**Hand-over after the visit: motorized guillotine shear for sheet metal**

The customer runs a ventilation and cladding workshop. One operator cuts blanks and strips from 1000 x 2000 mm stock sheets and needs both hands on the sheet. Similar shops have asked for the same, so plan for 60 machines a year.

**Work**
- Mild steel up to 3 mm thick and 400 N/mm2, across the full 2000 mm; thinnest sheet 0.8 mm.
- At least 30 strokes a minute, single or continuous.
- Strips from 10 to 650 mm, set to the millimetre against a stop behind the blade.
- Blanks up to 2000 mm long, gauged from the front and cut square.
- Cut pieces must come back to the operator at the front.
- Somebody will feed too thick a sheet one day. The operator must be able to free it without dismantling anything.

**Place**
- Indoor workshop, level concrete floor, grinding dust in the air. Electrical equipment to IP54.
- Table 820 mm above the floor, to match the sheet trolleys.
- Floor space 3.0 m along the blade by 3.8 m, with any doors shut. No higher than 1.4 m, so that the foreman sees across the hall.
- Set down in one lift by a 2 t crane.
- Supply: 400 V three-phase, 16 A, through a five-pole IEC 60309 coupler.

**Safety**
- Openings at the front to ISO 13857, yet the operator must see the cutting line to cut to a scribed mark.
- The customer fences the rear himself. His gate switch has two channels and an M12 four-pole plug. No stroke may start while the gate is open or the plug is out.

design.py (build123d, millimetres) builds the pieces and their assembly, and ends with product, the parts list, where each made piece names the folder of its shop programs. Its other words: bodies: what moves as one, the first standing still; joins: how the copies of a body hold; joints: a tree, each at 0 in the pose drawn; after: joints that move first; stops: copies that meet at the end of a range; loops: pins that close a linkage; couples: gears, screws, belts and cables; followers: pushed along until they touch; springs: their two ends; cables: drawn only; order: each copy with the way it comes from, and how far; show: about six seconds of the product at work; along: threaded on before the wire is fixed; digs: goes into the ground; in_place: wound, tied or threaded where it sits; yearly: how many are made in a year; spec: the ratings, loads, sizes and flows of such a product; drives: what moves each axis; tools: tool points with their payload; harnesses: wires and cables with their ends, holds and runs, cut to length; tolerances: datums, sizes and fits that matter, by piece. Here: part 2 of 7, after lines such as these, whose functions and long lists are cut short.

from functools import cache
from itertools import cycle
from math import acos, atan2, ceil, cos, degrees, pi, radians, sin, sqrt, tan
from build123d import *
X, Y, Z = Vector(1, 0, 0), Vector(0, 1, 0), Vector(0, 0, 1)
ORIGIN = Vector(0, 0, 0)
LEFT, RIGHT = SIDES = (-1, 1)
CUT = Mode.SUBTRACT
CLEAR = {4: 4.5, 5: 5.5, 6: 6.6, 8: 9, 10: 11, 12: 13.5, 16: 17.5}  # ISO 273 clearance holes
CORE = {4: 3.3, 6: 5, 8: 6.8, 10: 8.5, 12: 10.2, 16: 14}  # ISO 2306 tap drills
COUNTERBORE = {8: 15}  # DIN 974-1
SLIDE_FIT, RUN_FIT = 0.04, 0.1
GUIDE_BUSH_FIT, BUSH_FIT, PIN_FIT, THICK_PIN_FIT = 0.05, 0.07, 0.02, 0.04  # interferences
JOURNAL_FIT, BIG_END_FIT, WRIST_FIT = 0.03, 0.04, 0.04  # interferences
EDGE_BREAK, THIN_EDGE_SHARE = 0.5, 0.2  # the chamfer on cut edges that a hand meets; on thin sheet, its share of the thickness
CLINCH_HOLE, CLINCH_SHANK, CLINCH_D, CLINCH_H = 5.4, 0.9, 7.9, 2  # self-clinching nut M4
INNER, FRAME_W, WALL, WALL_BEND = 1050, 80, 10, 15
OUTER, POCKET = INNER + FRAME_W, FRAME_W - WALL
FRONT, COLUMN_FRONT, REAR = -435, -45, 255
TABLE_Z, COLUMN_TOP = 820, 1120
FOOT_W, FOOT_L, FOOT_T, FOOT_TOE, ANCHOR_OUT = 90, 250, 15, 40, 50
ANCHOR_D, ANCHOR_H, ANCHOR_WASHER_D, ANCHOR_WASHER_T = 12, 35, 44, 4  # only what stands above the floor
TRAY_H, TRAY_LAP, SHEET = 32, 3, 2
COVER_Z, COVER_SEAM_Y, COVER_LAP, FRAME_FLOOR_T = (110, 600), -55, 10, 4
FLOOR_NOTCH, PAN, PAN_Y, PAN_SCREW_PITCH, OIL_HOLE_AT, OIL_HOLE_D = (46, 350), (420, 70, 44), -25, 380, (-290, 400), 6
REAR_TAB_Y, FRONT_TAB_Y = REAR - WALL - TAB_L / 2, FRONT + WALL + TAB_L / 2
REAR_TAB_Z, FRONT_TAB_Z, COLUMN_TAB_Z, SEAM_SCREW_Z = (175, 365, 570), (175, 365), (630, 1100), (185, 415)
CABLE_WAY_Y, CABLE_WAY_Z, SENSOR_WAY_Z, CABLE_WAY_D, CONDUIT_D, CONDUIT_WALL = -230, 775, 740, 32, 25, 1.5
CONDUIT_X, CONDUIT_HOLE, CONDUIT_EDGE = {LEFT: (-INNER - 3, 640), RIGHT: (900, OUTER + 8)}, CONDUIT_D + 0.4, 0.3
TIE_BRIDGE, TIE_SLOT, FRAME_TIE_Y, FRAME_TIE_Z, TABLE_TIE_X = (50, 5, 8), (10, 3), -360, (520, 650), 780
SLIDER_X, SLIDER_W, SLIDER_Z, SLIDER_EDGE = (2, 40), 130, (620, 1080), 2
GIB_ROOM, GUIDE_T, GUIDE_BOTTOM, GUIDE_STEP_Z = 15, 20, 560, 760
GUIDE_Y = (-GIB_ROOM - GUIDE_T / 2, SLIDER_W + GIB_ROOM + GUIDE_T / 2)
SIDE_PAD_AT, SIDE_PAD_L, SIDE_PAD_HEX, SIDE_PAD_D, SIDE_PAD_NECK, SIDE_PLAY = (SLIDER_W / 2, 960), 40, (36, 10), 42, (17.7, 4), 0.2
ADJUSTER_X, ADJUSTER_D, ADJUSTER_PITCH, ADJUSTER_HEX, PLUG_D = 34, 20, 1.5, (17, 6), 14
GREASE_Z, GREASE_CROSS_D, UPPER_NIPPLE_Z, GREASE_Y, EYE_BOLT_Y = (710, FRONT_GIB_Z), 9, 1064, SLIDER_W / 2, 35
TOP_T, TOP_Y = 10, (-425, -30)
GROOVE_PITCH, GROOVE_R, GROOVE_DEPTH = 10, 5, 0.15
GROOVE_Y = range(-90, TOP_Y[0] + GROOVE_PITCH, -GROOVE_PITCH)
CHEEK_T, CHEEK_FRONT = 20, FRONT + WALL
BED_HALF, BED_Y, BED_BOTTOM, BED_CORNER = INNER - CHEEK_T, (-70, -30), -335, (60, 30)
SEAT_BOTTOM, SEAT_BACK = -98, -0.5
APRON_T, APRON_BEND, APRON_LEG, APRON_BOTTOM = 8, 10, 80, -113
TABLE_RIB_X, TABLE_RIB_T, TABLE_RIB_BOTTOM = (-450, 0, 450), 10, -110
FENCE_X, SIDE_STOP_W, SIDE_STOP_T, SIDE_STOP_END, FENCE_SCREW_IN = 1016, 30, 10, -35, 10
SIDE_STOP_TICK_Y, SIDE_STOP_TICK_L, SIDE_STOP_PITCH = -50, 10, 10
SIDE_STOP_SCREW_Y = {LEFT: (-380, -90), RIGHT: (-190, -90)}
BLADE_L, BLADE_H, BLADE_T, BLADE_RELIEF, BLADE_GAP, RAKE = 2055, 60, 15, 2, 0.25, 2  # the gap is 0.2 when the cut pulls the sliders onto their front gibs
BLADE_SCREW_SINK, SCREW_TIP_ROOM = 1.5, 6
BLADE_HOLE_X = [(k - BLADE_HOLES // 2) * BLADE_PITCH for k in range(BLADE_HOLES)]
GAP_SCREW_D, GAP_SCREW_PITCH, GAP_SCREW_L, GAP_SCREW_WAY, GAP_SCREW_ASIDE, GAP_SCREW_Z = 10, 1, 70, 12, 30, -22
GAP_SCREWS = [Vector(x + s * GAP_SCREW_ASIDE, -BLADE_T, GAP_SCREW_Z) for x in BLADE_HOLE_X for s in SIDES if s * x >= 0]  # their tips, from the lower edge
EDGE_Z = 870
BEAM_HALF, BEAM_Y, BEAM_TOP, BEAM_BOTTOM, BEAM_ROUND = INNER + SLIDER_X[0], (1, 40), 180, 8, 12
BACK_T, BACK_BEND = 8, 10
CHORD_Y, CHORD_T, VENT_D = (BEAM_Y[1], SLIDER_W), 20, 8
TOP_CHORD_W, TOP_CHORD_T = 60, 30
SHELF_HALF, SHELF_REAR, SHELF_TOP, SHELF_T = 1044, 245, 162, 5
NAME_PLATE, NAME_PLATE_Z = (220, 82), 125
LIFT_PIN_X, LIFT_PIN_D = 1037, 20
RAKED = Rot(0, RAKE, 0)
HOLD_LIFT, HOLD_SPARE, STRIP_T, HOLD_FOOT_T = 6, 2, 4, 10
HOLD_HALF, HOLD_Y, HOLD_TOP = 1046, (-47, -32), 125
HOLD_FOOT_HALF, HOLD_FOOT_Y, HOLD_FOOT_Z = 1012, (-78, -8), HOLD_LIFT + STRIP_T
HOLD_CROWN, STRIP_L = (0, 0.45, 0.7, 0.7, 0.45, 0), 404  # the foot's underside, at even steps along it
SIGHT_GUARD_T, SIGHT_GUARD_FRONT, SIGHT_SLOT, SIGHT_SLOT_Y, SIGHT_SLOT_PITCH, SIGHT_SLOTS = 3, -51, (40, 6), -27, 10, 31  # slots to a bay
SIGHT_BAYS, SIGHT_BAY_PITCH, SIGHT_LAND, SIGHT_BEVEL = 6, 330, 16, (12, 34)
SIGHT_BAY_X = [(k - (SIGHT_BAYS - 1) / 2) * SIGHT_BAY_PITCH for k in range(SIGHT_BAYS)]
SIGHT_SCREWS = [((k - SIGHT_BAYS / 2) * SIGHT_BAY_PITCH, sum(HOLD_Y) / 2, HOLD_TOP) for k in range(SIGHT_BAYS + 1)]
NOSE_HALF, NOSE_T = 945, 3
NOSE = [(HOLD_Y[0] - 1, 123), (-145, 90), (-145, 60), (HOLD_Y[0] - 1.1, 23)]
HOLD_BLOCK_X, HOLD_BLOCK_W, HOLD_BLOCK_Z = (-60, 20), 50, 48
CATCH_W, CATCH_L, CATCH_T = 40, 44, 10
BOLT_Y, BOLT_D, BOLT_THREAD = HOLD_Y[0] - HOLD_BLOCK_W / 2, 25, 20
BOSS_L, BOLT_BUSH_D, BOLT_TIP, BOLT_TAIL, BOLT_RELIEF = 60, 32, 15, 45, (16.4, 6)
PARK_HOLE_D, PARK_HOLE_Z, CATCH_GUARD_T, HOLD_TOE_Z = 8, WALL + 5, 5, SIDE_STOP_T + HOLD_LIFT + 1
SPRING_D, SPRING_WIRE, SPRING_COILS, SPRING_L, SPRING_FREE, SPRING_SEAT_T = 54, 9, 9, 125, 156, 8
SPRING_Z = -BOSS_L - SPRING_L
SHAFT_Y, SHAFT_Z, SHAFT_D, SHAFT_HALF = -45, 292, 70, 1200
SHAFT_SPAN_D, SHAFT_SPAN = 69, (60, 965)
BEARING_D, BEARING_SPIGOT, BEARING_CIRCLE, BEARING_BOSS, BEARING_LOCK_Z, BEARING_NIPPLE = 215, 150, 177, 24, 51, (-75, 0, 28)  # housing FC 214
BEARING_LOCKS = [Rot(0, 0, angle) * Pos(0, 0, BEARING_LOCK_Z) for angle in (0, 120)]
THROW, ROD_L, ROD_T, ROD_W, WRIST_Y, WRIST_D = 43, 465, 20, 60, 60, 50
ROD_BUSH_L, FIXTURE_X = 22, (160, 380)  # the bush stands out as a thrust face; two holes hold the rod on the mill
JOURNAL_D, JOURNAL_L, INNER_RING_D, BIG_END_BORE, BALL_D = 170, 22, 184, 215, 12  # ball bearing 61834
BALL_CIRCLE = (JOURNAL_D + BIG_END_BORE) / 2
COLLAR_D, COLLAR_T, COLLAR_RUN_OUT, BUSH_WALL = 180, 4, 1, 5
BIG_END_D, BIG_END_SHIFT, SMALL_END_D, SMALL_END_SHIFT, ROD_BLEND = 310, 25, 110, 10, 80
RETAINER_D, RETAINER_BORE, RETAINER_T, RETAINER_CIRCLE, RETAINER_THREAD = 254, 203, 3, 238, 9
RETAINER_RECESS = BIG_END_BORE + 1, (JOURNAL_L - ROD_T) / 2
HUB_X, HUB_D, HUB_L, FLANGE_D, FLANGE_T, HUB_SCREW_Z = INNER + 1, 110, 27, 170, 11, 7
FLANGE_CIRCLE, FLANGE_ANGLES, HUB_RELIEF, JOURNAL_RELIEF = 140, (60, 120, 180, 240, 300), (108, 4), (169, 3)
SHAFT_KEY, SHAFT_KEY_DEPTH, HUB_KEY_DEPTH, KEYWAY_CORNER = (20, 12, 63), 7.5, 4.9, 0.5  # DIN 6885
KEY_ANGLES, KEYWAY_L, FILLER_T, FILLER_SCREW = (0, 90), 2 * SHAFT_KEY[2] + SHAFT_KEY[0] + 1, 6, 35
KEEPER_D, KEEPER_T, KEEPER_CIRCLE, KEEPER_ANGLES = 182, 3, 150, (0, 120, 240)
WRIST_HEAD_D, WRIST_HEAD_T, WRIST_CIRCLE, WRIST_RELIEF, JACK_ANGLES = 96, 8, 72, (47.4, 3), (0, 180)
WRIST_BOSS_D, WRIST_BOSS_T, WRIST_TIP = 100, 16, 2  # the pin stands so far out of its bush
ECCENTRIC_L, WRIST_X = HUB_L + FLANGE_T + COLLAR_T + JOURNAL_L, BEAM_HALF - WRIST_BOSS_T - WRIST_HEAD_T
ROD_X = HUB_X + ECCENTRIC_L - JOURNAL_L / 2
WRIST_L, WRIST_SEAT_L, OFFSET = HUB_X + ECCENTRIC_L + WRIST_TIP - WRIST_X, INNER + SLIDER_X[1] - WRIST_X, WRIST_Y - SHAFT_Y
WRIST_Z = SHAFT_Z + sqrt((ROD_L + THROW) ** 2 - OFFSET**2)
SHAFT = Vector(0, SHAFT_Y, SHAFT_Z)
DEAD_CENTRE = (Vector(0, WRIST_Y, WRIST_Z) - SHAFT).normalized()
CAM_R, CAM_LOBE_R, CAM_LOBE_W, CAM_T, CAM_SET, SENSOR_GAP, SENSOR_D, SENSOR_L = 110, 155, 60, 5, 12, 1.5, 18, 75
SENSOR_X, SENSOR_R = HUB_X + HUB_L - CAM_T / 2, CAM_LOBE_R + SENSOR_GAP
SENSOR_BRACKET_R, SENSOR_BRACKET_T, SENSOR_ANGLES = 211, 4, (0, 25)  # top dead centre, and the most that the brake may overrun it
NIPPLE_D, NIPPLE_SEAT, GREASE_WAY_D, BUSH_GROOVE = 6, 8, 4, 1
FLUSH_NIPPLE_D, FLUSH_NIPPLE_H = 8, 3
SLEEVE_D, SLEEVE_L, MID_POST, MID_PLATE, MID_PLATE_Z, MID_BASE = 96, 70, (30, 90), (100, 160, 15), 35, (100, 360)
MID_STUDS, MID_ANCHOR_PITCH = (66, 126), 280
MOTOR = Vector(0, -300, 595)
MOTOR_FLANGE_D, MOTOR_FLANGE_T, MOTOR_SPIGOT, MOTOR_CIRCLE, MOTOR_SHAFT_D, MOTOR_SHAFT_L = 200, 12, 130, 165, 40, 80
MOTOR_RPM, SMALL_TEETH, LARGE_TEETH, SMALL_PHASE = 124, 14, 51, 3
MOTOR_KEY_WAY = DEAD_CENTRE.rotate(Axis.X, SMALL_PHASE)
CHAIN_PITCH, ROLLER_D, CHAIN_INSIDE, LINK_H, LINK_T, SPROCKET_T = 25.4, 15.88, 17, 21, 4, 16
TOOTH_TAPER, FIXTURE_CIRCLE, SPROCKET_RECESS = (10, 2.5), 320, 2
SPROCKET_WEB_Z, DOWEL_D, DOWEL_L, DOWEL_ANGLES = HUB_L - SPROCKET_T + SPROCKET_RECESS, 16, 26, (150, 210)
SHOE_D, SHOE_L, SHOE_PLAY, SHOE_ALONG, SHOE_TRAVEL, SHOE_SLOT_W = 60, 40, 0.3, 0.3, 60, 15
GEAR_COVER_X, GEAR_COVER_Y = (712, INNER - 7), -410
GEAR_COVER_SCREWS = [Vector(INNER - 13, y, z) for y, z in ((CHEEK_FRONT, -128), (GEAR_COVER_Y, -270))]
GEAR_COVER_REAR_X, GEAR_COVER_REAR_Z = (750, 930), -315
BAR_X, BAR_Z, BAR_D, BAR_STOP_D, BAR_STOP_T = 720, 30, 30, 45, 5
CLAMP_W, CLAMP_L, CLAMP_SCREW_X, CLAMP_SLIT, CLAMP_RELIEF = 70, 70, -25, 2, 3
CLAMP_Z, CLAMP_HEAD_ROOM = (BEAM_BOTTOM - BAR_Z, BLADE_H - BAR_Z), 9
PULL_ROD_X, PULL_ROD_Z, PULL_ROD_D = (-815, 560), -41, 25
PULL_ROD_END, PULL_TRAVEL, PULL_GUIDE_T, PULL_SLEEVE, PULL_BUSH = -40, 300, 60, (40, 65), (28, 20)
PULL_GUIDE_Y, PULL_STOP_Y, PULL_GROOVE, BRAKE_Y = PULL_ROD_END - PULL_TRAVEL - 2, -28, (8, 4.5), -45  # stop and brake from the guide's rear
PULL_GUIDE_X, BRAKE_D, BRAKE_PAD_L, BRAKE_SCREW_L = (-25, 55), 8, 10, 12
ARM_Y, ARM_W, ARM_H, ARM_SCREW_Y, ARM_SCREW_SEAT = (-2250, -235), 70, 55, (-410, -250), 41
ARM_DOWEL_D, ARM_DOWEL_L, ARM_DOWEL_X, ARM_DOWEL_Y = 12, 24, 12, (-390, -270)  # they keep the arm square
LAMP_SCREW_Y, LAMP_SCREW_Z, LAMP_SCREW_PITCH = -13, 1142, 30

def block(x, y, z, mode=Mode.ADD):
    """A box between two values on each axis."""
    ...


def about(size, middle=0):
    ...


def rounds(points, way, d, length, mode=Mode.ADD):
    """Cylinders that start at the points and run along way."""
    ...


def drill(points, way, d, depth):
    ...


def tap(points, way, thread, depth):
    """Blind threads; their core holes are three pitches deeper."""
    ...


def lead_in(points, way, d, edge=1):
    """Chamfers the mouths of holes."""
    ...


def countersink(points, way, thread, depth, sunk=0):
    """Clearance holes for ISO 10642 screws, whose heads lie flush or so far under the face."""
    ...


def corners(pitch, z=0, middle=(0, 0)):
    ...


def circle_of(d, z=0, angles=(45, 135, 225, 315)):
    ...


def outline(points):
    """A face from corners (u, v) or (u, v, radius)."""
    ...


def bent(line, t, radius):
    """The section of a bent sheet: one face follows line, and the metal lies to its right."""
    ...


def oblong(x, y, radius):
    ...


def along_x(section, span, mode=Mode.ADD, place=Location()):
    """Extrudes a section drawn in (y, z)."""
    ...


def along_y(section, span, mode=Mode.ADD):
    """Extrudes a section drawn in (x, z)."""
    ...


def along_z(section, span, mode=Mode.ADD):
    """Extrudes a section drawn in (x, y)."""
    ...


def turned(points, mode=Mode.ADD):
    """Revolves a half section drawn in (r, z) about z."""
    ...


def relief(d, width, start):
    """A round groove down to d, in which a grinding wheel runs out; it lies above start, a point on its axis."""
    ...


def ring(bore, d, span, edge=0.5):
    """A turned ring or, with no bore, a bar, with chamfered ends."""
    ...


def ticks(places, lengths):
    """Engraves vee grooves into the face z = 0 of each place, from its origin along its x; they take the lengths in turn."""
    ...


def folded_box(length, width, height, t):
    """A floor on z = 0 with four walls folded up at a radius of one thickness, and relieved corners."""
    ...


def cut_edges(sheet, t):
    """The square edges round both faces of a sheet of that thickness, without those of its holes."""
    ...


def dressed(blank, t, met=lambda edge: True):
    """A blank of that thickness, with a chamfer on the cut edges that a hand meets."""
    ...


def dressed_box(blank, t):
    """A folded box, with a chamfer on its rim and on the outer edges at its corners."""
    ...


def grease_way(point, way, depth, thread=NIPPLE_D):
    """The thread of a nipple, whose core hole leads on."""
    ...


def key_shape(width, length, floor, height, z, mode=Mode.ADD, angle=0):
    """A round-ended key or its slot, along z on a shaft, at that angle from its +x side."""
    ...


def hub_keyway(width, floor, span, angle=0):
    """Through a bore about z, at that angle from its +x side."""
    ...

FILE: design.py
def side_pad_blank():
    """Head, thread relief to DIN 76, and stem; the head's chamfer leads the slider in."""
    with BuildPart() as blank:
        head, rim, stem, (neck, relief_l) = SIDE_PAD_HEX[1], SIDE_PAD_D / 2, ADJUSTER_D / 2, SIDE_PAD_NECK
        turned([(0, 0), (rim - 4, 0), (rim, 2), (rim, head), (neck / 2, head), (neck / 2, head + relief_l), (stem, head + relief_l),
                (stem, SIDE_PAD_L - 1), (stem - 1, SIDE_PAD_L), (0, SIDE_PAD_L)])
    return blank.part


def make_side_pad():
    """From the face that holds the beam sideways. Its stem, M20 x 1.5, is screwed up to 4 in or out of the side wall to suit the frame's
    width as welded, and a nut locks it; spanners reach both down the open column"""
    with BuildPart() as pad:
        add(side_pad_blank())
        hexagon(SIDE_PAD_HEX[0], (0, SIDE_PAD_L), Mode.INTERSECT)
        grease_way(Z * SIDE_PAD_L, -Z, SIDE_PAD_L, FLUSH_NIPPLE_D)
    return pad.part


def tray_blank(side):
    with BuildPart() as pan:
        width = FRAME_W + 2 * TRAY_LAP
        folded_box(width, REAR - COLUMN_FRONT + 2 * TRAY_LAP, TRAY_H, SHEET)
        middle = (REAR + COLUMN_FRONT) / 2
        drill([(-side * WALL / 2, y - middle, 0) for y in GUIDE_Y], Z, CLEAR[8], SHEET)
        drill([(-side * width / 2, y - middle, LAMP_SCREW_Z - COLUMN_TOP) for y in about(LAMP_SCREW_PITCH, LAMP_SCREW_Y)], X * side, CLEAR[6], SHEET)
    return pan.part


def make_left_tray():
    return dressed_box(tray_blank(LEFT), SHEET)


def make_right_tray():
    return dressed_box(tray_blank(RIGHT), SHEET)


def column_cover_blank():
    with BuildPart() as cover:
        block(about(SHEET), (SLIDER_W + 6, REAR - 2), (COVER_Z[1] + 1, COLUMN_TOP - 1))
        drill([(-SHEET / 2, REAR_TAB_Y, z) for z in COLUMN_TAB_Z], X, CLEAR[6], SHEET)
    return cover.part


def make_column_cover():
    return dressed(column_cover_blank(), SHEET)


def rear_inner_cover_blank():
    """Its tongue laps the foot of the raised slider, so that no finger gets under that; a notch clears the grease nipple."""
    with BuildPart() as cover:
        (low, high), seam, step = COVER_Z, COVER_SEAM_Y - COVER_LAP, (1 - GIB_ROOM, TABLE_Z + BED_BOTTOM - 1)
        edge, top = SLIDER_W + 5, SLIDER_Z[0] + 5
        tongue = [(edge, high), (edge, top), (step[0], top)]
        along_x(outline([(seam, low), (REAR - 2, low), (REAR - 2, high), *tongue, step, (seam, step[1])]), about(SHEET))
        along_x(oblong(about(14, GREASE_Y), about(20, top), 5), about(SHEET), CUT)
        drill([SHAFT - X * SHEET / 2], X, SHAFT_D + 8, SHEET)
        block(about(SHEET), (seam, SHAFT_Y), about(SHAFT_D + 8, SHAFT_Z), CUT)
        drill([(-SHEET / 2, REAR_TAB_Y, z) for z in REAR_TAB_Z], X, CLEAR[6], SHEET)
        drill([(-SHEET / 2, COVER_SEAM_Y, z) for z in SEAM_SCREW_Z], X, CLINCH_HOLE, SHEET)
    return cover.part


LEFT_CHEEK_EDGE = [(CHEEK_FRONT, APRON_BOTTOM), (-300, APRON_BOTTOM), (-120, BED_BOTTOM)]
RIGHT_CHEEK_EDGE = [(CHEEK_FRONT, -230), (GEAR_COVER_Y, -250), (GEAR_COVER_Y, BED_BOTTOM)]


def make_rear_inner_cover():
    """Shaft and nipple stand in its two notches; its other edges are broken."""
    blank = rear_inner_cover_blank()
    arcs = [edge for edge in cut_edges(blank, SHEET) if edge.geom_type == GeomType.CIRCLE]
    return dressed(blank, SHEET, lambda edge: min(edge.distance_to(arc) for arc in arcs) > 1)


def front_cover_sheet(upper_edge):
    """upper_edge: the lower edge of the cheek that it lies under."""
    with BuildPart() as sheet:
        seam, edge = COVER_SEAM_Y + COVER_LAP, [(max(y - 1, CHEEK_FRONT), TABLE_Z + z - 2) for y, z in upper_edge]
        along_x(outline([(seam, COVER_Z[0]), (CHEEK_FRONT, COVER_Z[0]), *edge, (seam, edge[-1][1])]), about(SHEET))
    return sheet.part


def front_inner_cover(sheet, oil_hole=False):
    with BuildPart() as cover:
        add(sheet)
        drill([SHAFT - X * SHEET / 2], X, SHAFT_D + 8, SHEET)
        drill([(-SHEET / 2, FRONT_TAB_Y, z) for z in FRONT_TAB_Z], X, CLEAR[6], SHEET)
        drill([(-SHEET / 2, COVER_SEAM_Y, z) for z in SEAM_SCREW_Z], X, CLEAR[4], SHEET)
        if oil_hole:
            drill([(-SHEET / 2, *OIL_HOLE_AT)], X, OIL_HOLE_D, SHEET)  # an oil can's spout reaches the chain here
    return cover.part


def make_left_inner_cover():
    return front_inner_cover(dressed(front_cover_sheet(LEFT_CHEEK_EDGE), SHEET))


def make_right_inner_cover():
    return front_inner_cover(dressed(front_cover_sheet(RIGHT_CHEEK_EDGE), SHEET), oil_hole=True)


# Table

BLADE_BEVEL = BLADE_T * tan(radians(BLADE_RELIEF))
UNDER_APRON = -TOP_T - APRON_T
SIDE_STOP_FRONT = {LEFT: TOP_Y[0], RIGHT: ARM_Y[1] + 1}


def under_table(front):
    """The upper edge of a plate that carries table top and apron, from the rear."""
    step = FRONT + APRON_LEG + 1
    return [(step, -TOP_T), (step, UNDER_APRON), (front + 12, UNDER_APRON), (front, UNDER_APRON - 12)]


def bed_outline():
    corner, shin = BED_HALF - BED_CORNER[0], BED_BOTTOM + BED_CORNER[1]
    return [(-BED_HALF, -TOP_T), (-BED_HALF, shin), (-corner, BED_BOTTOM), (corner, BED_BOTTOM), (BED_HALF, shin), (BED_HALF, -TOP_T)]


def make_bed():
    with BuildPart() as bed:
        along_y(outline(bed_outline()), BED_Y)
        tap([(x, BED_Y[1], GEAR_COVER_REAR_Z) for x in GEAR_COVER_REAR_X], -Y, 6, 12)
        drill([(x, BED_Y[1], -BLADE_H / 2) for x in BLADE_HOLE_X], -Y, CLEAR[12], SCREW_TIP_ROOM)  # room for the blade screws' tips
        drill([(x, BED_Y[0], PULL_ROD_Z) for x in PULL_ROD_X], Y, PULL_BUSH[0], PULL_ROD_END - BED_Y[0])  # and for the pull-out rods' ends
        drill(GAP_SCREWS, -Y, GAP_SCREW_WAY, GAP_SCREW_L)
    return bed.part


def make_blade_seat():
    """Flat on it, the lower blade leaves the gap for the thickest sheet. Beside each blade screw and above it, a fine screw from under the table
    tips the blade on its heel toward the upper one: all along for thin sheet, or here and there to true and crown the gap"""
    with BuildPart() as seat:
        ledge = [(y, -BLADE_H - y * tan(radians(BLADE_RELIEF))) for y in (SEAT_BACK, -BLADE_T)]
        along_x(outline([(BED_Y[1], 0), (BED_Y[1], SEAT_BOTTOM), (SEAT_BACK, SEAT_BOTTOM), *ledge, (-BLADE_T, 0)]), about(2 * BED_HALF))
        drill([(x, -BLADE_T, -BLADE_H / 2) for x in BLADE_HOLE_X], -Y, 12, BLADE_T)
        drill(GAP_SCREWS, -Y, GAP_SCREW_D, BLADE_T)
    return seat.part


def make_gap_screw():
    """ISO 8676"""
    return make_screw("ISO4017", GAP_SCREW_D, GAP_SCREW_L)


def cheek(lower_edge, cable_z):
    along_x(outline([(-GIB_ROOM, BED_BOTTOM), (-GIB_ROOM, -TOP_T), *under_table(CHEEK_FRONT), *lower_edge]), about(CHEEK_T))
    drill([(-CHEEK_T / 2, CABLE_WAY_Y, cable_z - TABLE_Z)], X, CONDUIT_HOLE, CHEEK_T)


def make_left_cheek():
    with BuildPart() as plate:
        cheek(LEFT_CHEEK_EDGE, SENSOR_WAY_Z)
    return plate.part


def make_right_cheek():
    """It carries the gearmotor by its flange"""
    with BuildPart() as plate:
        cheek(RIGHT_CHEEK_EDGE, CABLE_WAY_Z)
        face = Vector(-CHEEK_T / 2, 0, -TABLE_Z)
        drill([face + MOTOR], X, MOTOR_SPIGOT, CHEEK_T)
        drill([face + MOTOR + (0, u, v) for u, v, _ in circle_of(MOTOR_CIRCLE)], X, 10, CHEEK_T)
        with BuildSketch(Plane(face + SHOE_SCREW - Z * SHOE_TRAVEL / 2, x_dir=Z, z_dir=X)):
            SlotCenterToCenter(SHOE_TRAVEL, SHOE_SLOT_W)
        extrude(amount=CHEEK_T, mode=CUT)
        tap([spot - X * (INNER - CHEEK_T / 2) for spot in GEAR_COVER_SCREWS], Y, 6, 12)
    return plate.part


def make_table_rib():
    with BuildPart() as rib:
        front = FRONT + APRON_T
        along_x(outline([(BED_Y[0], TABLE_RIB_BOTTOM), (BED_Y[0], -TOP_T), *under_table(front), (front, TABLE_RIB_BOTTOM)]), about(TABLE_RIB_T))
        drill([(-TABLE_RIB_T / 2, CABLE_WAY_Y, SENSOR_WAY_Z - TABLE_Z)], X, CONDUIT_HOLE, TABLE_RIB_T)
    return rib.part


def apron_blank():
    with BuildPart() as apron:
        along_x(bent([(FRONT, APRON_BOTTOM), (FRONT, -TOP_T), (FRONT + APRON_LEG, -TOP_T)], APRON_T, APRON_BEND), about(2 * INNER))
        drill([(x, FRONT, PULL_ROD_Z) for x in PULL_ROD_X], Y, PULL_ROD_D + 1, APRON_T)
    return apron.part


def make_apron():
    """Its edges are broken, but for those that the table top lies on."""
    return dressed(apron_blank(), APRON_T, lambda edge: edge.center().Z < -TOP_T - 1)


def make_table_top():
    """The grooves mark the distance from the cutting line."""
    with BuildPart() as top:
        block(about(2 * INNER), TOP_Y, (-TOP_T, 0))
        chamfer(top.edges().group_by(Axis.Z)[-1].sort_by(Axis.Y)[0], EDGE_BREAK)
        drill([(-INNER, y, GROOVE_R - GROOVE_DEPTH) for y in GROOVE_Y], X, 2 * GROOVE_R, 2 * INNER)
        screw_x = FENCE_X + FENCE_SCREW_IN
        drill([(s * screw_x, y, 0) for s in SIDES for y in SIDE_STOP_SCREW_Y[s]], -Z, 6, TOP_T)
        drill([(screw_x, y, 0) for y in ARM_SCREW_Y], -Z, 8, TOP_T)
        drill([(FENCE_X + ARM_DOWEL_X, y, 0) for y in ARM_DOWEL_Y], -Z, ARM_DOWEL_D - PIN_FIT, TOP_T)
    return top.part


def make_rod_guide():
    """From its rear face. It takes the rod's rear bush, its stop screw, and the brake that holds the support where it is left"""
    with BuildPart() as guide:
        block(PULL_GUIDE_X, (-PULL_GUIDE_T, 0), (-25, UNDER_APRON - PULL_ROD_Z))
        drill([ORIGIN], -Y, PULL_BUSH[0], PULL_GUIDE_T)
        drill([(0, PULL_STOP_Y, 0)], -X, 6, -PULL_GUIDE_X[0])
        with Locations((PULL_GUIDE_X[1], BRAKE_Y, 0)):
            drill([ORIGIN], -X, CORE[10], PULL_GUIDE_X[1])
            drill([ORIGIN], -X, 10, BRAKE_SCREW_L + 2)
    return guide.part


def make_rod_sleeve():
    """It carries the rod's front bush out to the bar, so that the rod is guided over six diameters"""
    with BuildPart() as sleeve:
        ring(0, PULL_SLEEVE[0], (0, PULL_SLEEVE[1]))
        drill([ORIGIN], Z, PULL_BUSH[0], PULL_SLEEVE[1])
    return sleeve.part


def make_rod_bush():
    """ISO 3547, lined with PTFE"""
    with BuildPart() as bush:
        ring(PULL_ROD_D, PULL_BUSH[0] + GUIDE_BUSH_FIT, (-PULL_BUSH[1], 0), 0.4)
    return bush.part


def conduit(side):
    with BuildPart() as tube:
        ring(CONDUIT_D - 2 * CONDUIT_WALL, CONDUIT_D, CONDUIT_X[side], CONDUIT_EDGE)
    return tube.part


def make_sensor_conduit():
    return conduit(LEFT)


def make_cabinet_conduit():
    return conduit(RIGHT)


def make_tie_bridge():
    with BuildPart() as bridge:
        length, thick, height = TIE_BRIDGE
        along_y(outline([(-length / 2, 0), (length / 2, 0), (length / 2, height, 3), (-length / 2, height, 3)]), about(thick))
        block(about(TIE_SLOT[0]), about(thick), (0, TIE_SLOT[1]), CUT)
    return bridge.part


def side_stop(side):
    with BuildPart() as stop:
        block((0, side * SIDE_STOP_W), (SIDE_STOP_FRONT[side], SIDE_STOP_END), (0, SIDE_STOP_T))
        countersink([(side * FENCE_SCREW_IN, y, SIDE_STOP_T) for y in SIDE_STOP_SCREW_Y[side]], -Z, 6, SIDE_STOP_T)
        ticks([(side * SIDE_STOP_W, y, SIDE_STOP_T) for y in range(SIDE_STOP_TICK_Y, SIDE_STOP_FRONT[side], -SIDE_STOP_PITCH)], [-side * SIDE_STOP_TICK_L])
    return stop.part


def make_left_side_stop():
    return side_stop(LEFT)


def make_right_side_stop():
    return side_stop(RIGHT)


def make_blade():
    """Both long edges of the countersunk face cut; it is turned end for end when one is blunt. It reaches past both fences."""
    with BuildPart() as blade:
        along_x(outline([(0, 0), (BLADE_T, BLADE_BEVEL), (BLADE_T, BLADE_H - BLADE_BEVEL), (0, BLADE_H)]), about(BLADE_L))
        countersink([(x, 0, BLADE_H / 2) for x in BLADE_HOLE_X], Y, 12, BLADE_T, BLADE_SCREW_SINK)
    return blade.part


# Blade beam

TAPPED_X = [x for x in BLADE_HOLE_X if abs(abs(x) - BAR_X) < CLAMP_W / 2]  # behind the gauge clamps there is no room for a nut
BOLTED_X = [x for x in BLADE_HOLE_X if x not in TAPPED_X]
LIFT_PIN_Z = TABLE_Z + HOLD_TOP - LIFT_PIN_D / 2 - EDGE_Z
PAST_ENDS = about(2 * OUTER)


def raked(x, height):
    """The height at x of a line that runs so far above the cutting edge."""
    return height / cos(radians(RAKE)) - x * tan(radians(RAKE))


def beam_outline(stock=0):
    half, top = BEAM_HALF + stock, BEAM_TOP + stock
    return outline([(half, top), (-half, top), *[(x, raked(x, BEAM_BOTTOM - stock)) for x in about(2 * half)]])


def make_beam_plate():
    with BuildPart() as plate:
        along_y(beam_outline(), BEAM_Y)
        fillet(plate.edges().filter_by(Axis.X).sort_by(Axis.Y)[0], BEAM_ROUND)
        seat = BLADE_GAP + BLADE_T
        along_x(outline([(BLADE_GAP, 0), (seat, 0), (seat, BLADE_H - BLADE_BEVEL), (BLADE_GAP, BLADE_H)]), PAST_ENDS, CUT, RAKED)
        with Locations(RAKED):
            drill([(x, 0, BLADE_H / 2) for x in BOLTED_X], Y, CLEAR[12], BEAM_Y[1])
            drill([(x, 0, BLADE_H / 2) for x in TAPPED_X], Y, 12, BEAM_Y[1])
        pins = [(s * LIFT_PIN_X, BEAM_Y[0], LIFT_PIN_Z) for s in SIDES]
        drill(pins, Y, LIFT_PIN_D - THICK_PIN_FIT, BEAM_Y[1])
        lead_in(pins, Y, LIFT_PIN_D - THICK_PIN_FIT, 0.5)
    return plate.part


def make_beam_back():
    """An angle that stands on the chord and closes the beam to a box: its top is level, its lower edge follows the rake."""
    with BuildPart() as back:
        along_x(bent([(BEAM_Y[1], BEAM_TOP), (SLIDER_W, BEAM_TOP), (SLIDER_W, 0)], BACK_T, BACK_BEND), about(2 * BEAM_HALF))
        with Locations(RAKED):
            block(PAST_ENDS, (0, REAR), (-BEAM_TOP, BLADE_H + CHORD_T), CUT)
    return back.part


def make_beam_chord():
    """The box's heavy floor balances the section, so that the cutting force does not bend the edge toward the lower blade"""
    with BuildPart() as chord:
        block(PAST_ENDS, CHORD_Y, (0, CHORD_T))
        with Locations(Pos(0, 0, -BLADE_H) * RAKED.inverse()):
            block(about(2 * BEAM_HALF), CHORD_Y, (0, BEAM_TOP), Mode.INTERSECT)
        drill([(0, sum(CHORD_Y) / 2, 0)], Z, VENT_D, CHORD_T)  # vents the box in the stress-relieving furnace
    return chord.part


def make_beam_top_chord():
    """Under the box's roof it takes the tension of the cut"""
    with BuildPart() as chord:
        roof = BEAM_TOP - BACK_T
        block(about(2 * BEAM_HALF), (BEAM_Y[1], BEAM_Y[1] + TOP_CHORD_W), (roof - TOP_CHORD_T, roof))
    return chord.part


def beam_shelf_blank():
    with BuildPart() as shelf:
        along_z(outline([(-SHELF_HALF, SLIDER_W), (SHELF_HALF, SLIDER_W), (SHELF_HALF, SHELF_REAR, 5), (-SHELF_HALF, SHELF_REAR, 5)]),
                (SHELF_TOP - SHELF_T, SHELF_TOP))
    return shelf.part


def make_beam_shelf():
    """Welded all along, it is the rib that holds the edge against the force that parts the blades."""
    return dressed(beam_shelf_blank(), SHELF_T, lambda edge: edge.center().Y > SLIDER_W + 1)


def slider(side):
    """From the wrist pin's axis on its inner face. Two nipples feed cross holes that open onto the gibs; the M12 on top takes an eye bolt."""
    with BuildPart() as bar:
        thick, out = SLIDER_X[1] - SLIDER_X[0], X * side
        block((0, side * thick), about(SLIDER_W - RUN_FIT, SLIDER_W / 2 - WRIST_Y), [z - WRIST_Z for z in SLIDER_Z])
        chamfer(bar.edges().filter_by(Axis.X), SLIDER_EDGE)
        drill([ORIGIN], out, WRIST_D, thick)
        with Locations((0, -WRIST_Y, -WRIST_Z)):
            middle, top = side * thick / 2, SLIDER_Z[1]
            tap([(middle, EYE_BOLT_Y, top)], -Z, 12, 24)
            drill([(middle, 0, z) for z in GREASE_Z], Y, GREASE_CROSS_D, SLIDER_W)
            drill([(middle, GREASE_Y, top)], -Z, CORE[8], top - GREASE_Z[1])
            drill([(middle, GREASE_Y, top)], -Z, 8, 10)
            for z in (GREASE_Z[0], UPPER_NIPPLE_Z):
                grease_way((0, GREASE_Y, z), out, thick / 2)
    return bar.part


def make_left_slider():
    return slider(LEFT)


def make_right_slider():
    return slider(RIGHT)


def make_wrist_boss():
    """On the slider's inner face it lengthens the wrist pin's seat"""
    with BuildPart() as boss:
        rounds([ORIGIN], Z, WRIST_BOSS_D, WRIST_BOSS_T)
        drill([ORIGIN], Z, WRIST_D, WRIST_BOSS_T)
        drill(circle_of(WRIST_CIRCLE), Z, 8, WRIST_BOSS_T)
    return boss.part


def make_gauge_clamp():
    """Its lower jaw stands clear of the beam plate, so that the weld leaves it free to close. Jaw and screw head stay above the beam's underside."""
    with BuildPart() as clamp:
        low, high = CLAMP_Z
        block(about(CLAMP_W), (0, CLAMP_L), CLAMP_Z)
        drill([ORIGIN], Y, BAR_D, CLAMP_L)
        block(about(CLAMP_W), (0, CLAMP_RELIEF), (low, CLAMP_SLIT / 2), CUT)
        block((-CLAMP_W / 2, 0), (0, CLAMP_L), about(CLAMP_SLIT), CUT)
        with Locations((CLAMP_SCREW_X, CLAMP_L / 2, 0)):
            drill([Z * low], Z, CLEAR[8], -low)
            drill([Z * low], Z, COUNTERBORE[8], CLAMP_HEAD_ROOM)
            drill([ORIGIN], Z, 8, high)
    return clamp.part


def make_name_plate():
    with BuildPart() as plate:
        along_z(oblong(about(NAME_PLATE[0]), about(NAME_PLATE[1]), 5), (0, 1))
    return plate.part

# Hold-down


def make_hold_down_plate():
    """Its toes reach down to the side stops, so that no finger passes under its ends. Between the guard's screws its rear edge is bevelled,
    so that the cutting line is seen from before the lamp, 13 to 19 degrees off the upright"""
    with BuildPart() as plate:
        block(about(2 * HOLD_HALF), HOLD_Y, (HOLD_TOE_Z, HOLD_TOP))
        block(about(2 * HOLD_FOOT_HALF + 2), HOLD_Y, (HOLD_TOE_Z, HOLD_FOOT_Z + HOLD_FOOT_T), CUT)
        tap(SIGHT_SCREWS, -Z, 6, 12)
        bevel = outline([(HOLD_Y[1] - SIGHT_BEVEL[0], HOLD_TOP), (HOLD_Y[1], HOLD_TOP - SIGHT_BEVEL[1]), (HOLD_Y[1], HOLD_TOP)])
        for x in SIGHT_BAY_X:
            along_x(bevel, about(SIGHT_BAY_PITCH - SIGHT_LAND, x), CUT)
    return plate.part


def make_sight_guard():
    """It shuts the slot between hold-down and beam to 4; the cutting line is lit and seen through slots that pass no finger (ISO 13857)"""
    with BuildPart() as slot:
        with BuildSketch():
            SlotOverall(*SIGHT_SLOT, rotation=90)
        extrude(amount=SIGHT_GUARD_T - EDGE_BREAK)
        mouth = extrude(slot.faces().sort_by(Axis.Z)[-1], EDGE_BREAK, mode=Mode.PRIVATE)
        add(mouth.solid().draft(mouth.faces().group_by(Axis.Z)[1], Plane.XY.offset(SIGHT_GUARD_T - EDGE_BREAK), -45))
    with BuildPart() as guard:
        along_z(oblong(about(2 * (HOLD_HALF - CATCH_W) - 1), (SIGHT_GUARD_FRONT, HOLD_Y[0] + CATCH_L), 2), (HOLD_TOP, HOLD_TOP + SIGHT_GUARD_T))
        chamfer(guard.edges().group_by(Axis.Z)[-1], EDGE_BREAK)
        with Locations(*[(x, SIGHT_SLOT_Y, HOLD_TOP) for x in SIGHT_BAY_X]), GridLocations(SIGHT_SLOT_PITCH, 0, SIGHT_SLOTS, 1):
            add(slot.part, mode=CUT)
        drill(SIGHT_SCREWS, Z, CLEAR[6], SIGHT_GUARD_T)
    return guard.part


SOLE = [Vector(HOLD_FOOT_HALF * (2 * k / (len(HOLD_CROWN) - 1) - 1), 0, HOLD_FOOT_Z - drop) for k, drop in enumerate(HOLD_CROWN)]
HOLD_DROP = HOLD_LIFT - max(HOLD_CROWN)


def make_hold_down_foot():
    """Its sole is crowned by as much as the springs bend the hold-down, so that it presses on the middle of a wide sheet too"""
    with BuildPart() as foot:
        top = HOLD_FOOT_Z + HOLD_FOOT_T
        along_y(outline([*[(p.X, p.Z) for p in SOLE], (HOLD_FOOT_HALF, top), (-HOLD_FOOT_HALF, top)]), HOLD_FOOT_Y)
    return foot.part


def make_hold_down_strip():
    """One lies on each flat of the sole."""
    with BuildPart() as strip:
        block(about(STRIP_L), HOLD_FOOT_Y, (-STRIP_T, 0))
    return strip.part


def make_hold_down_nose():
    """It stiffens the hold-down and keeps hands away from the gap."""
    with BuildPart() as nose:
        along_x(bent(NOSE[::-1], NOSE_T, NOSE_T), about(2 * NOSE_HALF))
    return nose.part


def make_nose_cap():
    with BuildPart() as cap:
        along_x(outline([NOSE[0], (*NOSE[1], 2 * NOSE_T), (*NOSE[2], 2 * NOSE_T), NOSE[3]]), about(NOSE_T))
    return cap.part


def make_hold_down_block():
    with BuildPart() as lug:
        block(HOLD_BLOCK_X, about(HOLD_BLOCK_W), (0, HOLD_BLOCK_W))
        drill([ORIGIN], Z, BOLT_THREAD + 0.5, HOLD_BLOCK_W)
    return lug.part


def make_hold_down_catch():
    with BuildPart() as catch:
        block(about(CATCH_W), (0, CATCH_L), (0, CATCH_T))
    return catch.part


def make_catch_guard():
    """It props the catch, and keeps fingers from the lift pin that closes on it"""
    with BuildPart() as guard:
        block(about(CATCH_GUARD_T), (HOLD_Y[1], HOLD_Y[0] + CATCH_L), (HOLD_FOOT_Z + HOLD_FOOT_T, HOLD_TOP))
    return guard.part


def make_guide_bolt():
    """From the shoulder under the hold-down block; M20 at both ends. A pin through its cross hole holds the spring while the hold-down is off."""
    with BuildPart() as bolt:
        low, (neck, relief) = SPRING_Z - SPRING_SEAT_T - HOLD_BLOCK_Z, BOLT_RELIEF
        ring(0, BOLT_D - RUN_FIT, (low, 0))
        ring(0, BOLT_THREAD, (low - BOLT_TAIL, HOLD_BLOCK_W + BOLT_TIP), 2)
        turned([(neck / 2, low), (neck / 2, low - relief), (BOLT_D / 2, low - relief), (BOLT_D / 2, low)], CUT)  # DIN 76 thread relief
        drill([(-BOLT_D / 2, 0, PARK_HOLE_Z - HOLD_BLOCK_Z)], X, PARK_HOLE_D, BOLT_D)
    return bolt.part


def make_guide_bush():
    """It is bored larger by its interference, since it closes by that much when it is pressed in"""
    with BuildPart() as bush:
        ring(BOLT_D + GUIDE_BUSH_FIT, BOLT_BUSH_D + GUIDE_BUSH_FIT, (0, BOSS_L))
    return bush.part


def coil_spring(d, wire, length):
    """The room that the coils take at their fitted length."""
    with BuildPart() as spring:
        rounds([ORIGIN], Z, d, length)
        drill([ORIGIN], Z, d - 2 * wire, length)
    return spring.part


def make_hold_down_spring():
    return coil_spring(SPRING_D, SPRING_WIRE, SPRING_L)


def make_spring_seat():
    """Its sleeve guides the spring and ends the hold-down's lift"""
    with BuildPart() as seat:
        ring(0, SPRING_D, (-SPRING_SEAT_T, 0))
        ring(0, SPRING_D - 2 * SPRING_WIRE - 3, (-1, SPRING_L - HOLD_SPARE))
        drill([(0, 0, -SPRING_SEAT_T)], Z, BOLT_D + 0.5, SPRING_L + SPRING_SEAT_T)
    return seat.part


# Eccentric shaft and connecting rods


def make_eccentric_shaft():
    """Its painted spans are thinner than its seats. The keyways are twice the keys' length: each key is laid in beside its hub and driven home"""
    with BuildPart() as shaft:
        r, thin, (start, end) = (SHAFT_D - SLIDE_FIT) / 2, SHAFT_SPAN_D / 2, SHAFT_SPAN
        half = [(r, start), (thin, start + 2), (thin, end - 2), (r, end), (r, SHAFT_HALF - 2), (r - 2, SHAFT_HALF), (0, SHAFT_HALF)]
        turned([(radius, -z) for radius, z in half[::-1]] + half)
        floor = SHAFT_D / 2 - SHAFT_KEY_DEPTH
        for s in SIDES:
            for angle in KEY_ANGLES:
                key_shape(SHAFT_KEY[0], KEYWAY_L, floor, SHAFT_KEY[1], s * HUB_X, CUT, s * angle)
                with Locations(Rot(0, 0, s * angle)):
                    tap([(floor, 0, s * (HUB_X - FILLER_SCREW))], -X, 6, 10)
    return shaft.part


def make_shaft_key():
    """DIN 6885 B: its square ends let the whole length bear."""
    with BuildPart() as key:
        width, height, length = SHAFT_KEY
        along_z(oblong((0, height), about(width), KEYWAY_CORNER), about(length))
    return key.part


def make_keyway_filler():
    """From the hub's face. It closes the empty half of a keyway flush with its edges, and keeps the key in"""
    with BuildPart() as filler:
        with BuildSketch():
            SlotOverall(KEYWAY_L - 1, SHAFT_KEY[0] - 4 * RUN_FIT)
            split(bisect_by=Plane.YZ.offset(0.5))
        extrude(amount=FILLER_T)
        countersink([(FILLER_SCREW, 0, FILLER_T)], -Z, 6, FILLER_T)
    return filler.part


def make_eccentric():
    """Hub, flange, and the journal with the collar that its bearing's inner ring stands against"""
    with BuildPart() as eccentric:
        ring(0, HUB_D - RUN_FIT, (0, HUB_L + 1))
        rounds([(0, 0, HUB_L)], Z, FLANGE_D, FLANGE_T)
        step, rim = HUB_L + FLANGE_T, FLANGE_D / 2
        rounds([(THROW, 0, step)], Z, COLLAR_D, COLLAR_T)
        rounds([(THROW, 0, step + COLLAR_T)], Z, JOURNAL_D + JOURNAL_FIT, JOURNAL_L)
        turned([(rim, step), (COLLAR_D, step), (COLLAR_D, step + COLLAR_RUN_OUT), (rim, step + COLLAR_RUN_OUT)], CUT)
        relief(*HUB_RELIEF, Z * (HUB_L - HUB_RELIEF[1]))
        relief(*JOURNAL_RELIEF, Vector(THROW, 0, step + COLLAR_T))
        drill([ORIGIN], Z, SHAFT_D, ECCENTRIC_L)
        chamfer(eccentric.edges().group_by(Axis.Z)[-1], 1)
        for angle in KEY_ANGLES:
            hub_keyway(SHAFT_KEY[0], SHAFT_D / 2 + HUB_KEY_DEPTH, (0, ECCENTRIC_L), angle)
            drill([(0, 0, HUB_SCREW_Z)], X.rotate(Axis.Z, angle), 8, HUB_D / 2)
        drill(circle_of(FLANGE_CIRCLE, HUB_L, FLANGE_ANGLES), Z, 10, ECCENTRIC_L - HUB_L)
        drill(circle_of(FLANGE_CIRCLE, HUB_L, DOWEL_ANGLES), Z, DOWEL_D - THICK_PIN_FIT, FLANGE_T)
        with Locations((THROW, 0, ECCENTRIC_L)):
            tap(circle_of(KEEPER_CIRCLE, 0, KEEPER_ANGLES), -Z, 4, 10)
    return eccentric.part


def make_big_end_inner_ring():
    with BuildPart() as inner:
        ring(JOURNAL_D, INNER_RING_D, about(JOURNAL_L), 1)
        Torus(BALL_CIRCLE / 2, (BALL_D + SLIDE_FIT) / 2, mode=CUT)
    return inner.part


def make_big_end_outer_ring():
    """With its seals, which lie 1 under its faces, and its balls as one ring"""
    with BuildPart() as outer:
        race = 2 * BALL_CIRCLE - INNER_RING_D
        ring(race, BIG_END_BORE, about(JOURNAL_L), 1)
        ring(INNER_RING_D + RUN_FIT, race + 4, about(JOURNAL_L - 2))
        Torus(BALL_CIRCLE / 2, BALL_D / 2)
    return outer.part


def make_rod_keeper():
    """It keeps the big end's bearing on its eccentric"""
    with BuildPart() as keeper:
        rounds([ORIGIN], Z, KEEPER_D, KEEPER_T)
        drill([(-THROW, 0, 0)], Z, SHAFT_D + 4, KEEPER_T)
        countersink(circle_of(KEEPER_CIRCLE, KEEPER_T, KEEPER_ANGLES), -Z, 4, KEEPER_T)
    return keeper.part


def make_grease_nipple():
    """DIN 71412 A, M6."""
    with BuildPart() as nipple:
        turned([(0, -5.5), (NIPPLE_D / 2, -5.5), (NIPPLE_D / 2, 3), (2.2, 5.5), (3.3, 8), (2, 10), (0, 10)])
        hexagon(7, (0, 3))
    return nipple.part


def make_flush_nipple():
    """DIN 3405 A, M8."""
    with BuildPart() as nipple:
        rounds([ORIGIN], -Z, FLUSH_NIPPLE_D, 6)
        hexagon(9, (0, FLUSH_NIPPLE_H))
        lead_in([Z * FLUSH_NIPPLE_H], -Z, 2, 1.5)
    return nipple.part


ROD_EYES = {0: BIG_END_BORE - BIG_END_FIT, ROD_L: WRIST_D + 2 * BUSH_WALL}


def make_connecting_rod():
    """Each eye is thickest toward the shank, where the pull bends it most"""
    with BuildPart() as rod:
        with BuildSketch() as plan:
            with Locations((BIG_END_SHIFT, 0)):
                Circle(BIG_END_D / 2)
            with Locations((ROD_L - SMALL_END_SHIFT, 0)):
                Circle(SMALL_END_D / 2)
            Rectangle(ROD_L, ROD_W, align=(Align.MIN, Align.CENTER))
            fillet([v for v in plan.vertices() if abs(abs(v.Y) - ROD_W / 2) < 0.01], ROD_BLEND)
        extrude(amount=ROD_T / 2, both=True)
        for x, d in ROD_EYES.items():
            drill([(x, 0, ROD_T / 2)], -Z, d, ROD_T)
            lead_in([(x, 0, ROD_T / 2)], -Z, d)
        drill([(x, 0, ROD_T / 2) for x in FIXTURE_X], -Z, CLEAR[6], ROD_T)
        for s in SIDES:
            tap(circle_of(RETAINER_CIRCLE, s * ROD_T / 2), Z * -s, 4, RETAINER_THREAD)
    return rod.part


def make_big_end_retainer():
    """One on each face of the big eye laps the bearing's outer ring, and so holds the rod sideways"""
    with BuildPart() as retainer:
        rounds([ORIGIN], Z, RETAINER_D, RETAINER_T)
        drill([ORIGIN], Z, RETAINER_BORE, RETAINER_T)
        drill([ORIGIN], Z, *RETAINER_RECESS)
        countersink(circle_of(RETAINER_CIRCLE, RETAINER_T), -Z, 4, RETAINER_T)
    return retainer.part


def plain_bush(bore, length, fed_from_outside=False):
    """It is bored larger by its interference, since it closes by that much when it is pressed in."""
    with BuildPart() as bush:
        ring(bore + BUSH_FIT, round(bore) + 2 * BUSH_WALL + BUSH_FIT, about(length))
        drill([(0, 0, -GREASE_WAY_D / 2)], Z, bore + 2 * BUSH_GROOVE, GREASE_WAY_D)
        if fed_from_outside:
            drill([ORIGIN], -Y, GREASE_WAY_D - 1, bore)
    return bush.part


def make_small_end_bush():
    return plain_bush(WRIST_D, ROD_BUSH_L)


def make_middle_bush():
    return plain_bush(SHAFT_D + RUN_FIT, SLEEVE_L, fed_from_outside=True)


def make_wrist_pin():
    """It is chilled to go into its seat in boss and slider; two screws in the threads of its head draw it out"""
    with BuildPart() as pin:
        ring(0, WRIST_HEAD_D, (0, WRIST_HEAD_T))
        ring(0, WRIST_D - SLIDE_FIT, (0, WRIST_L), 1.5)
        rounds([ORIGIN], Z, WRIST_D + WRIST_FIT, WRIST_SEAT_L)
        relief(*WRIST_RELIEF, Z * WRIST_HEAD_T)
        countersink(circle_of(WRIST_CIRCLE), Z, 8, WRIST_HEAD_T)
        drill(circle_of(WRIST_CIRCLE, 0, JACK_ANGLES), Z, 10, WRIST_HEAD_T)
        grease_way(ORIGIN, Z, ROD_X - WRIST_X + GREASE_WAY_D, FLUSH_NIPPLE_D)
        drill([(0, 0, ROD_X - WRIST_X)], Y, GREASE_WAY_D, WRIST_D)
    return pin.part


def make_bearing_housing():
    """A round flange unit of size FC 214, from its mounting face. Its spherical rollers bear five times a full cut."""
    with BuildPart() as housing:
        spigot = (BEARING_SPIGOT - SLIDE_FIT) / 2
        turned([(56, -14), (spigot - 1.5, -14), (spigot, -12.5), (spigot, 0), (BEARING_D / 2, 0), (BEARING_D / 2, 17, 4), (73, 17, 4), (70, 40, 4),
                (56, 40), (56, 31), (46, 31), (46, 28), (52, 28), (52, 6), (46, 6), (46, 3), (56, 3)])
        rounds(circle_of(BEARING_CIRCLE), Z, 32, BEARING_BOSS)
        drill(circle_of(BEARING_CIRCLE), Z, 19, BEARING_BOSS)
        rounds([BEARING_NIPPLE], X, 2 * NIPPLE_D, NIPPLE_SEAT)
        grease_way(BEARING_NIPPLE, X, 25)
    return housing.part


def make_bearing_insert():
    with BuildPart() as insert:
        ring(SHAFT_D, 88, (-13.2, 61.4), 1)
        ring(80, 103.9, (6.05, 27.95))
        with Locations(*BEARING_LOCKS):
            drill([ORIGIN], X, 10, 45)
    return insert.part


def make_stop_cam():
    """Its lobe stands before the sensor at top dead centre; in its slots it is set ahead by the brake's overrun"""
    with BuildPart() as cam:
        rounds([ORIGIN], Z, 2 * CAM_R, CAM_T)
        with Locations(Rot(0, 0, -DEAD_CENTRE.get_angle(-Y))):
            block((0, 2 * CAM_R), about(CAM_LOBE_W), (0, CAM_T))
        rounds([ORIGIN], Z, 2 * CAM_LOBE_R, CAM_T, Mode.INTERSECT)
        drill([ORIGIN], Z, HUB_D + 0.5, CAM_T)
        for angle in FLANGE_ANGLES[::2]:
            section = Rot(0, 0, angle - CAM_SET) * (Plane.XZ * oblong(about(CLEAR[10], FLANGE_CIRCLE / 2), (0, CAM_T), 0))
            revolve(section, Axis.Z, 2 * CAM_SET, mode=CUT)
            drill(circle_of(FLANGE_CIRCLE, 0, about(2 * CAM_SET, angle)), Z, CLEAR[10], CAM_T)
    return cam.part


def make_sensor_bracket():
    with BuildPart() as bracket:
        block((-20, INNER + POCKET - SENSOR_X), about(40), (-SENSOR_BRACKET_T, 0))
        drill([ORIGIN], -Z, SENSOR_D + 0.5, SENSOR_BRACKET_T)  # sensor M18
    return bracket.part


def make_sensor():
    with BuildPart() as sensor:
        ring(0, SENSOR_D, (-SENSOR_L, 0))
    return sensor.part


def make_sensor_nut():
    with BuildPart() as nut:
        hexagon(24, (0, 4))
        drill([ORIGIN], Z, SENSOR_D, 4)
    return nut.part


def floor_plate(size, studs, anchors=()):
    with BuildPart() as plate:
        along_z(oblong(about(size[0]), about(size[1]), 4), (0, FOOT_T))
        drill(corners(studs), Z, 12, FOOT_T)
        if anchors:
            drill([(0, y, 0) for y in anchors], Z, CLEAR[ANCHOR_D], FOOT_T)
    return plate.part


def levelling_plate(size, studs):
    with BuildPart() as plate:
        along_z(oblong(about(size[0]), about(size[1]), 4), (0, size[2]))
        drill(corners(studs), Z, CLEAR[12], size[2])
    return plate.part


def middle_base_blank():
    return floor_plate(MID_BASE, MID_STUDS, about(MID_ANCHOR_PITCH))


def make_middle_base():
    return dressed(middle_base_blank(), FOOT_T, lambda edge: edge.center().Z > FOOT_T / 2)


def make_middle_plate():
    return levelling_plate(MID_PLATE, MID_STUDS)


def make_middle_post():
    """From the shaft's axis."""
    with BuildPart() as post:
        block(about(MID_POST[0]), about(MID_POST[1]), (MID_PLATE_Z + MID_PLATE[2] - SHAFT_Z, -30))
        drill([(-MID_POST[0] / 2, 0, 0)], X, SLEEVE_D, MID_POST[0])
    return post.part


def make_middle_sleeve():
    with BuildPart() as sleeve:
        ring(SHAFT_D + 2 * BUSH_WALL, SLEEVE_D, about(SLEEVE_L), 1)
        drill([ORIGIN], -Y, NIPPLE_D, SLEEVE_D)
    return sleeve.part


# Gearmotor and chain


def pitch_radius(teeth):
    return CHAIN_PITCH / 2 / sin(pi / teeth)


def tip_radius(teeth):
    return round(pitch_radius(teeth) + 0.3 * ROLLER_D)


def chain_path():
    """The rollers' centres in (y, z), and the two ends of the slack upper strand."""
    small, large = Vector(MOTOR.Y, MOTOR.Z), Vector(SHAFT_Y, SHAFT_Z)
    apart = large - small
    line = atan2(apart.Y, apart.X)
    wrap = acos((pitch_radius(SMALL_TEETH) - pitch_radius(LARGE_TEETH)) / apart.length)
    seated = []
    for centre, teeth, key, start, end in ((large, LARGE_TEETH, DEAD_CENTRE, line - wrap, line + wrap),
                                           (small, SMALL_TEETH, MOTOR_KEY_WAY, line + wrap, line - wrap + 2 * pi)):
        step, first_gap = 2 * pi / teeth, atan2(key.Z, key.Y)
        gaps = range(round((start - first_gap) / step), round((end - first_gap) / step) + 1)
        seated.append([centre + Vector(cos(first_gap + k * step), sin(first_gap + k * step)) * pitch_radius(teeth) for k in gaps])
    rollers = []
    for here, there in (seated, seated[::-1]):
        strand = there[0] - here[-1]
        links = round(strand.length / CHAIN_PITCH)
        rollers += here + [here[-1] + strand * k / links for k in range(1, links)]
    return rollers, [Vector(0, p.X, p.Y) for p in (seated[1][0], seated[0][-1])]


ROLLERS, SLACK_STRAND = chain_path()
SLACK_WAY = (SLACK_STRAND[1] - SLACK_STRAND[0]).normalized()
SHOE_SCREW = SLACK_STRAND[0] + (SLACK_STRAND[1] - SLACK_STRAND[0]) * SHOE_ALONG + X.cross(SLACK_WAY) * (SHOE_D + LINK_H) / 2


def tooth_gap(teeth):
    radius, seat, flank, reach = pitch_radius(teeth), 0.505 * ROLLER_D, radians(22), 35
    apex = radius - seat / sin(flank)
    return outline([(apex, 0, seat), *[(apex + reach, s * reach * tan(flank)) for s in SIDES]])


def sprocket_rim(teeth):
    """A toothed disc with a gap on +x; the teeth taper so that they find their way between the links."""
    tip, half, (taper_h, taper_w) = tip_radius(teeth), SPROCKET_T / 2, TOOTH_TAPER
    turned([(0, -half), (tip - taper_h, -half), (tip, taper_w - half), (tip, half - taper_w), (tip - taper_h, half), (0, half)])
    along_z(Sketch(PolarLocations(0, teeth) * tooth_gap(teeth)), about(SPROCKET_T), CUT)
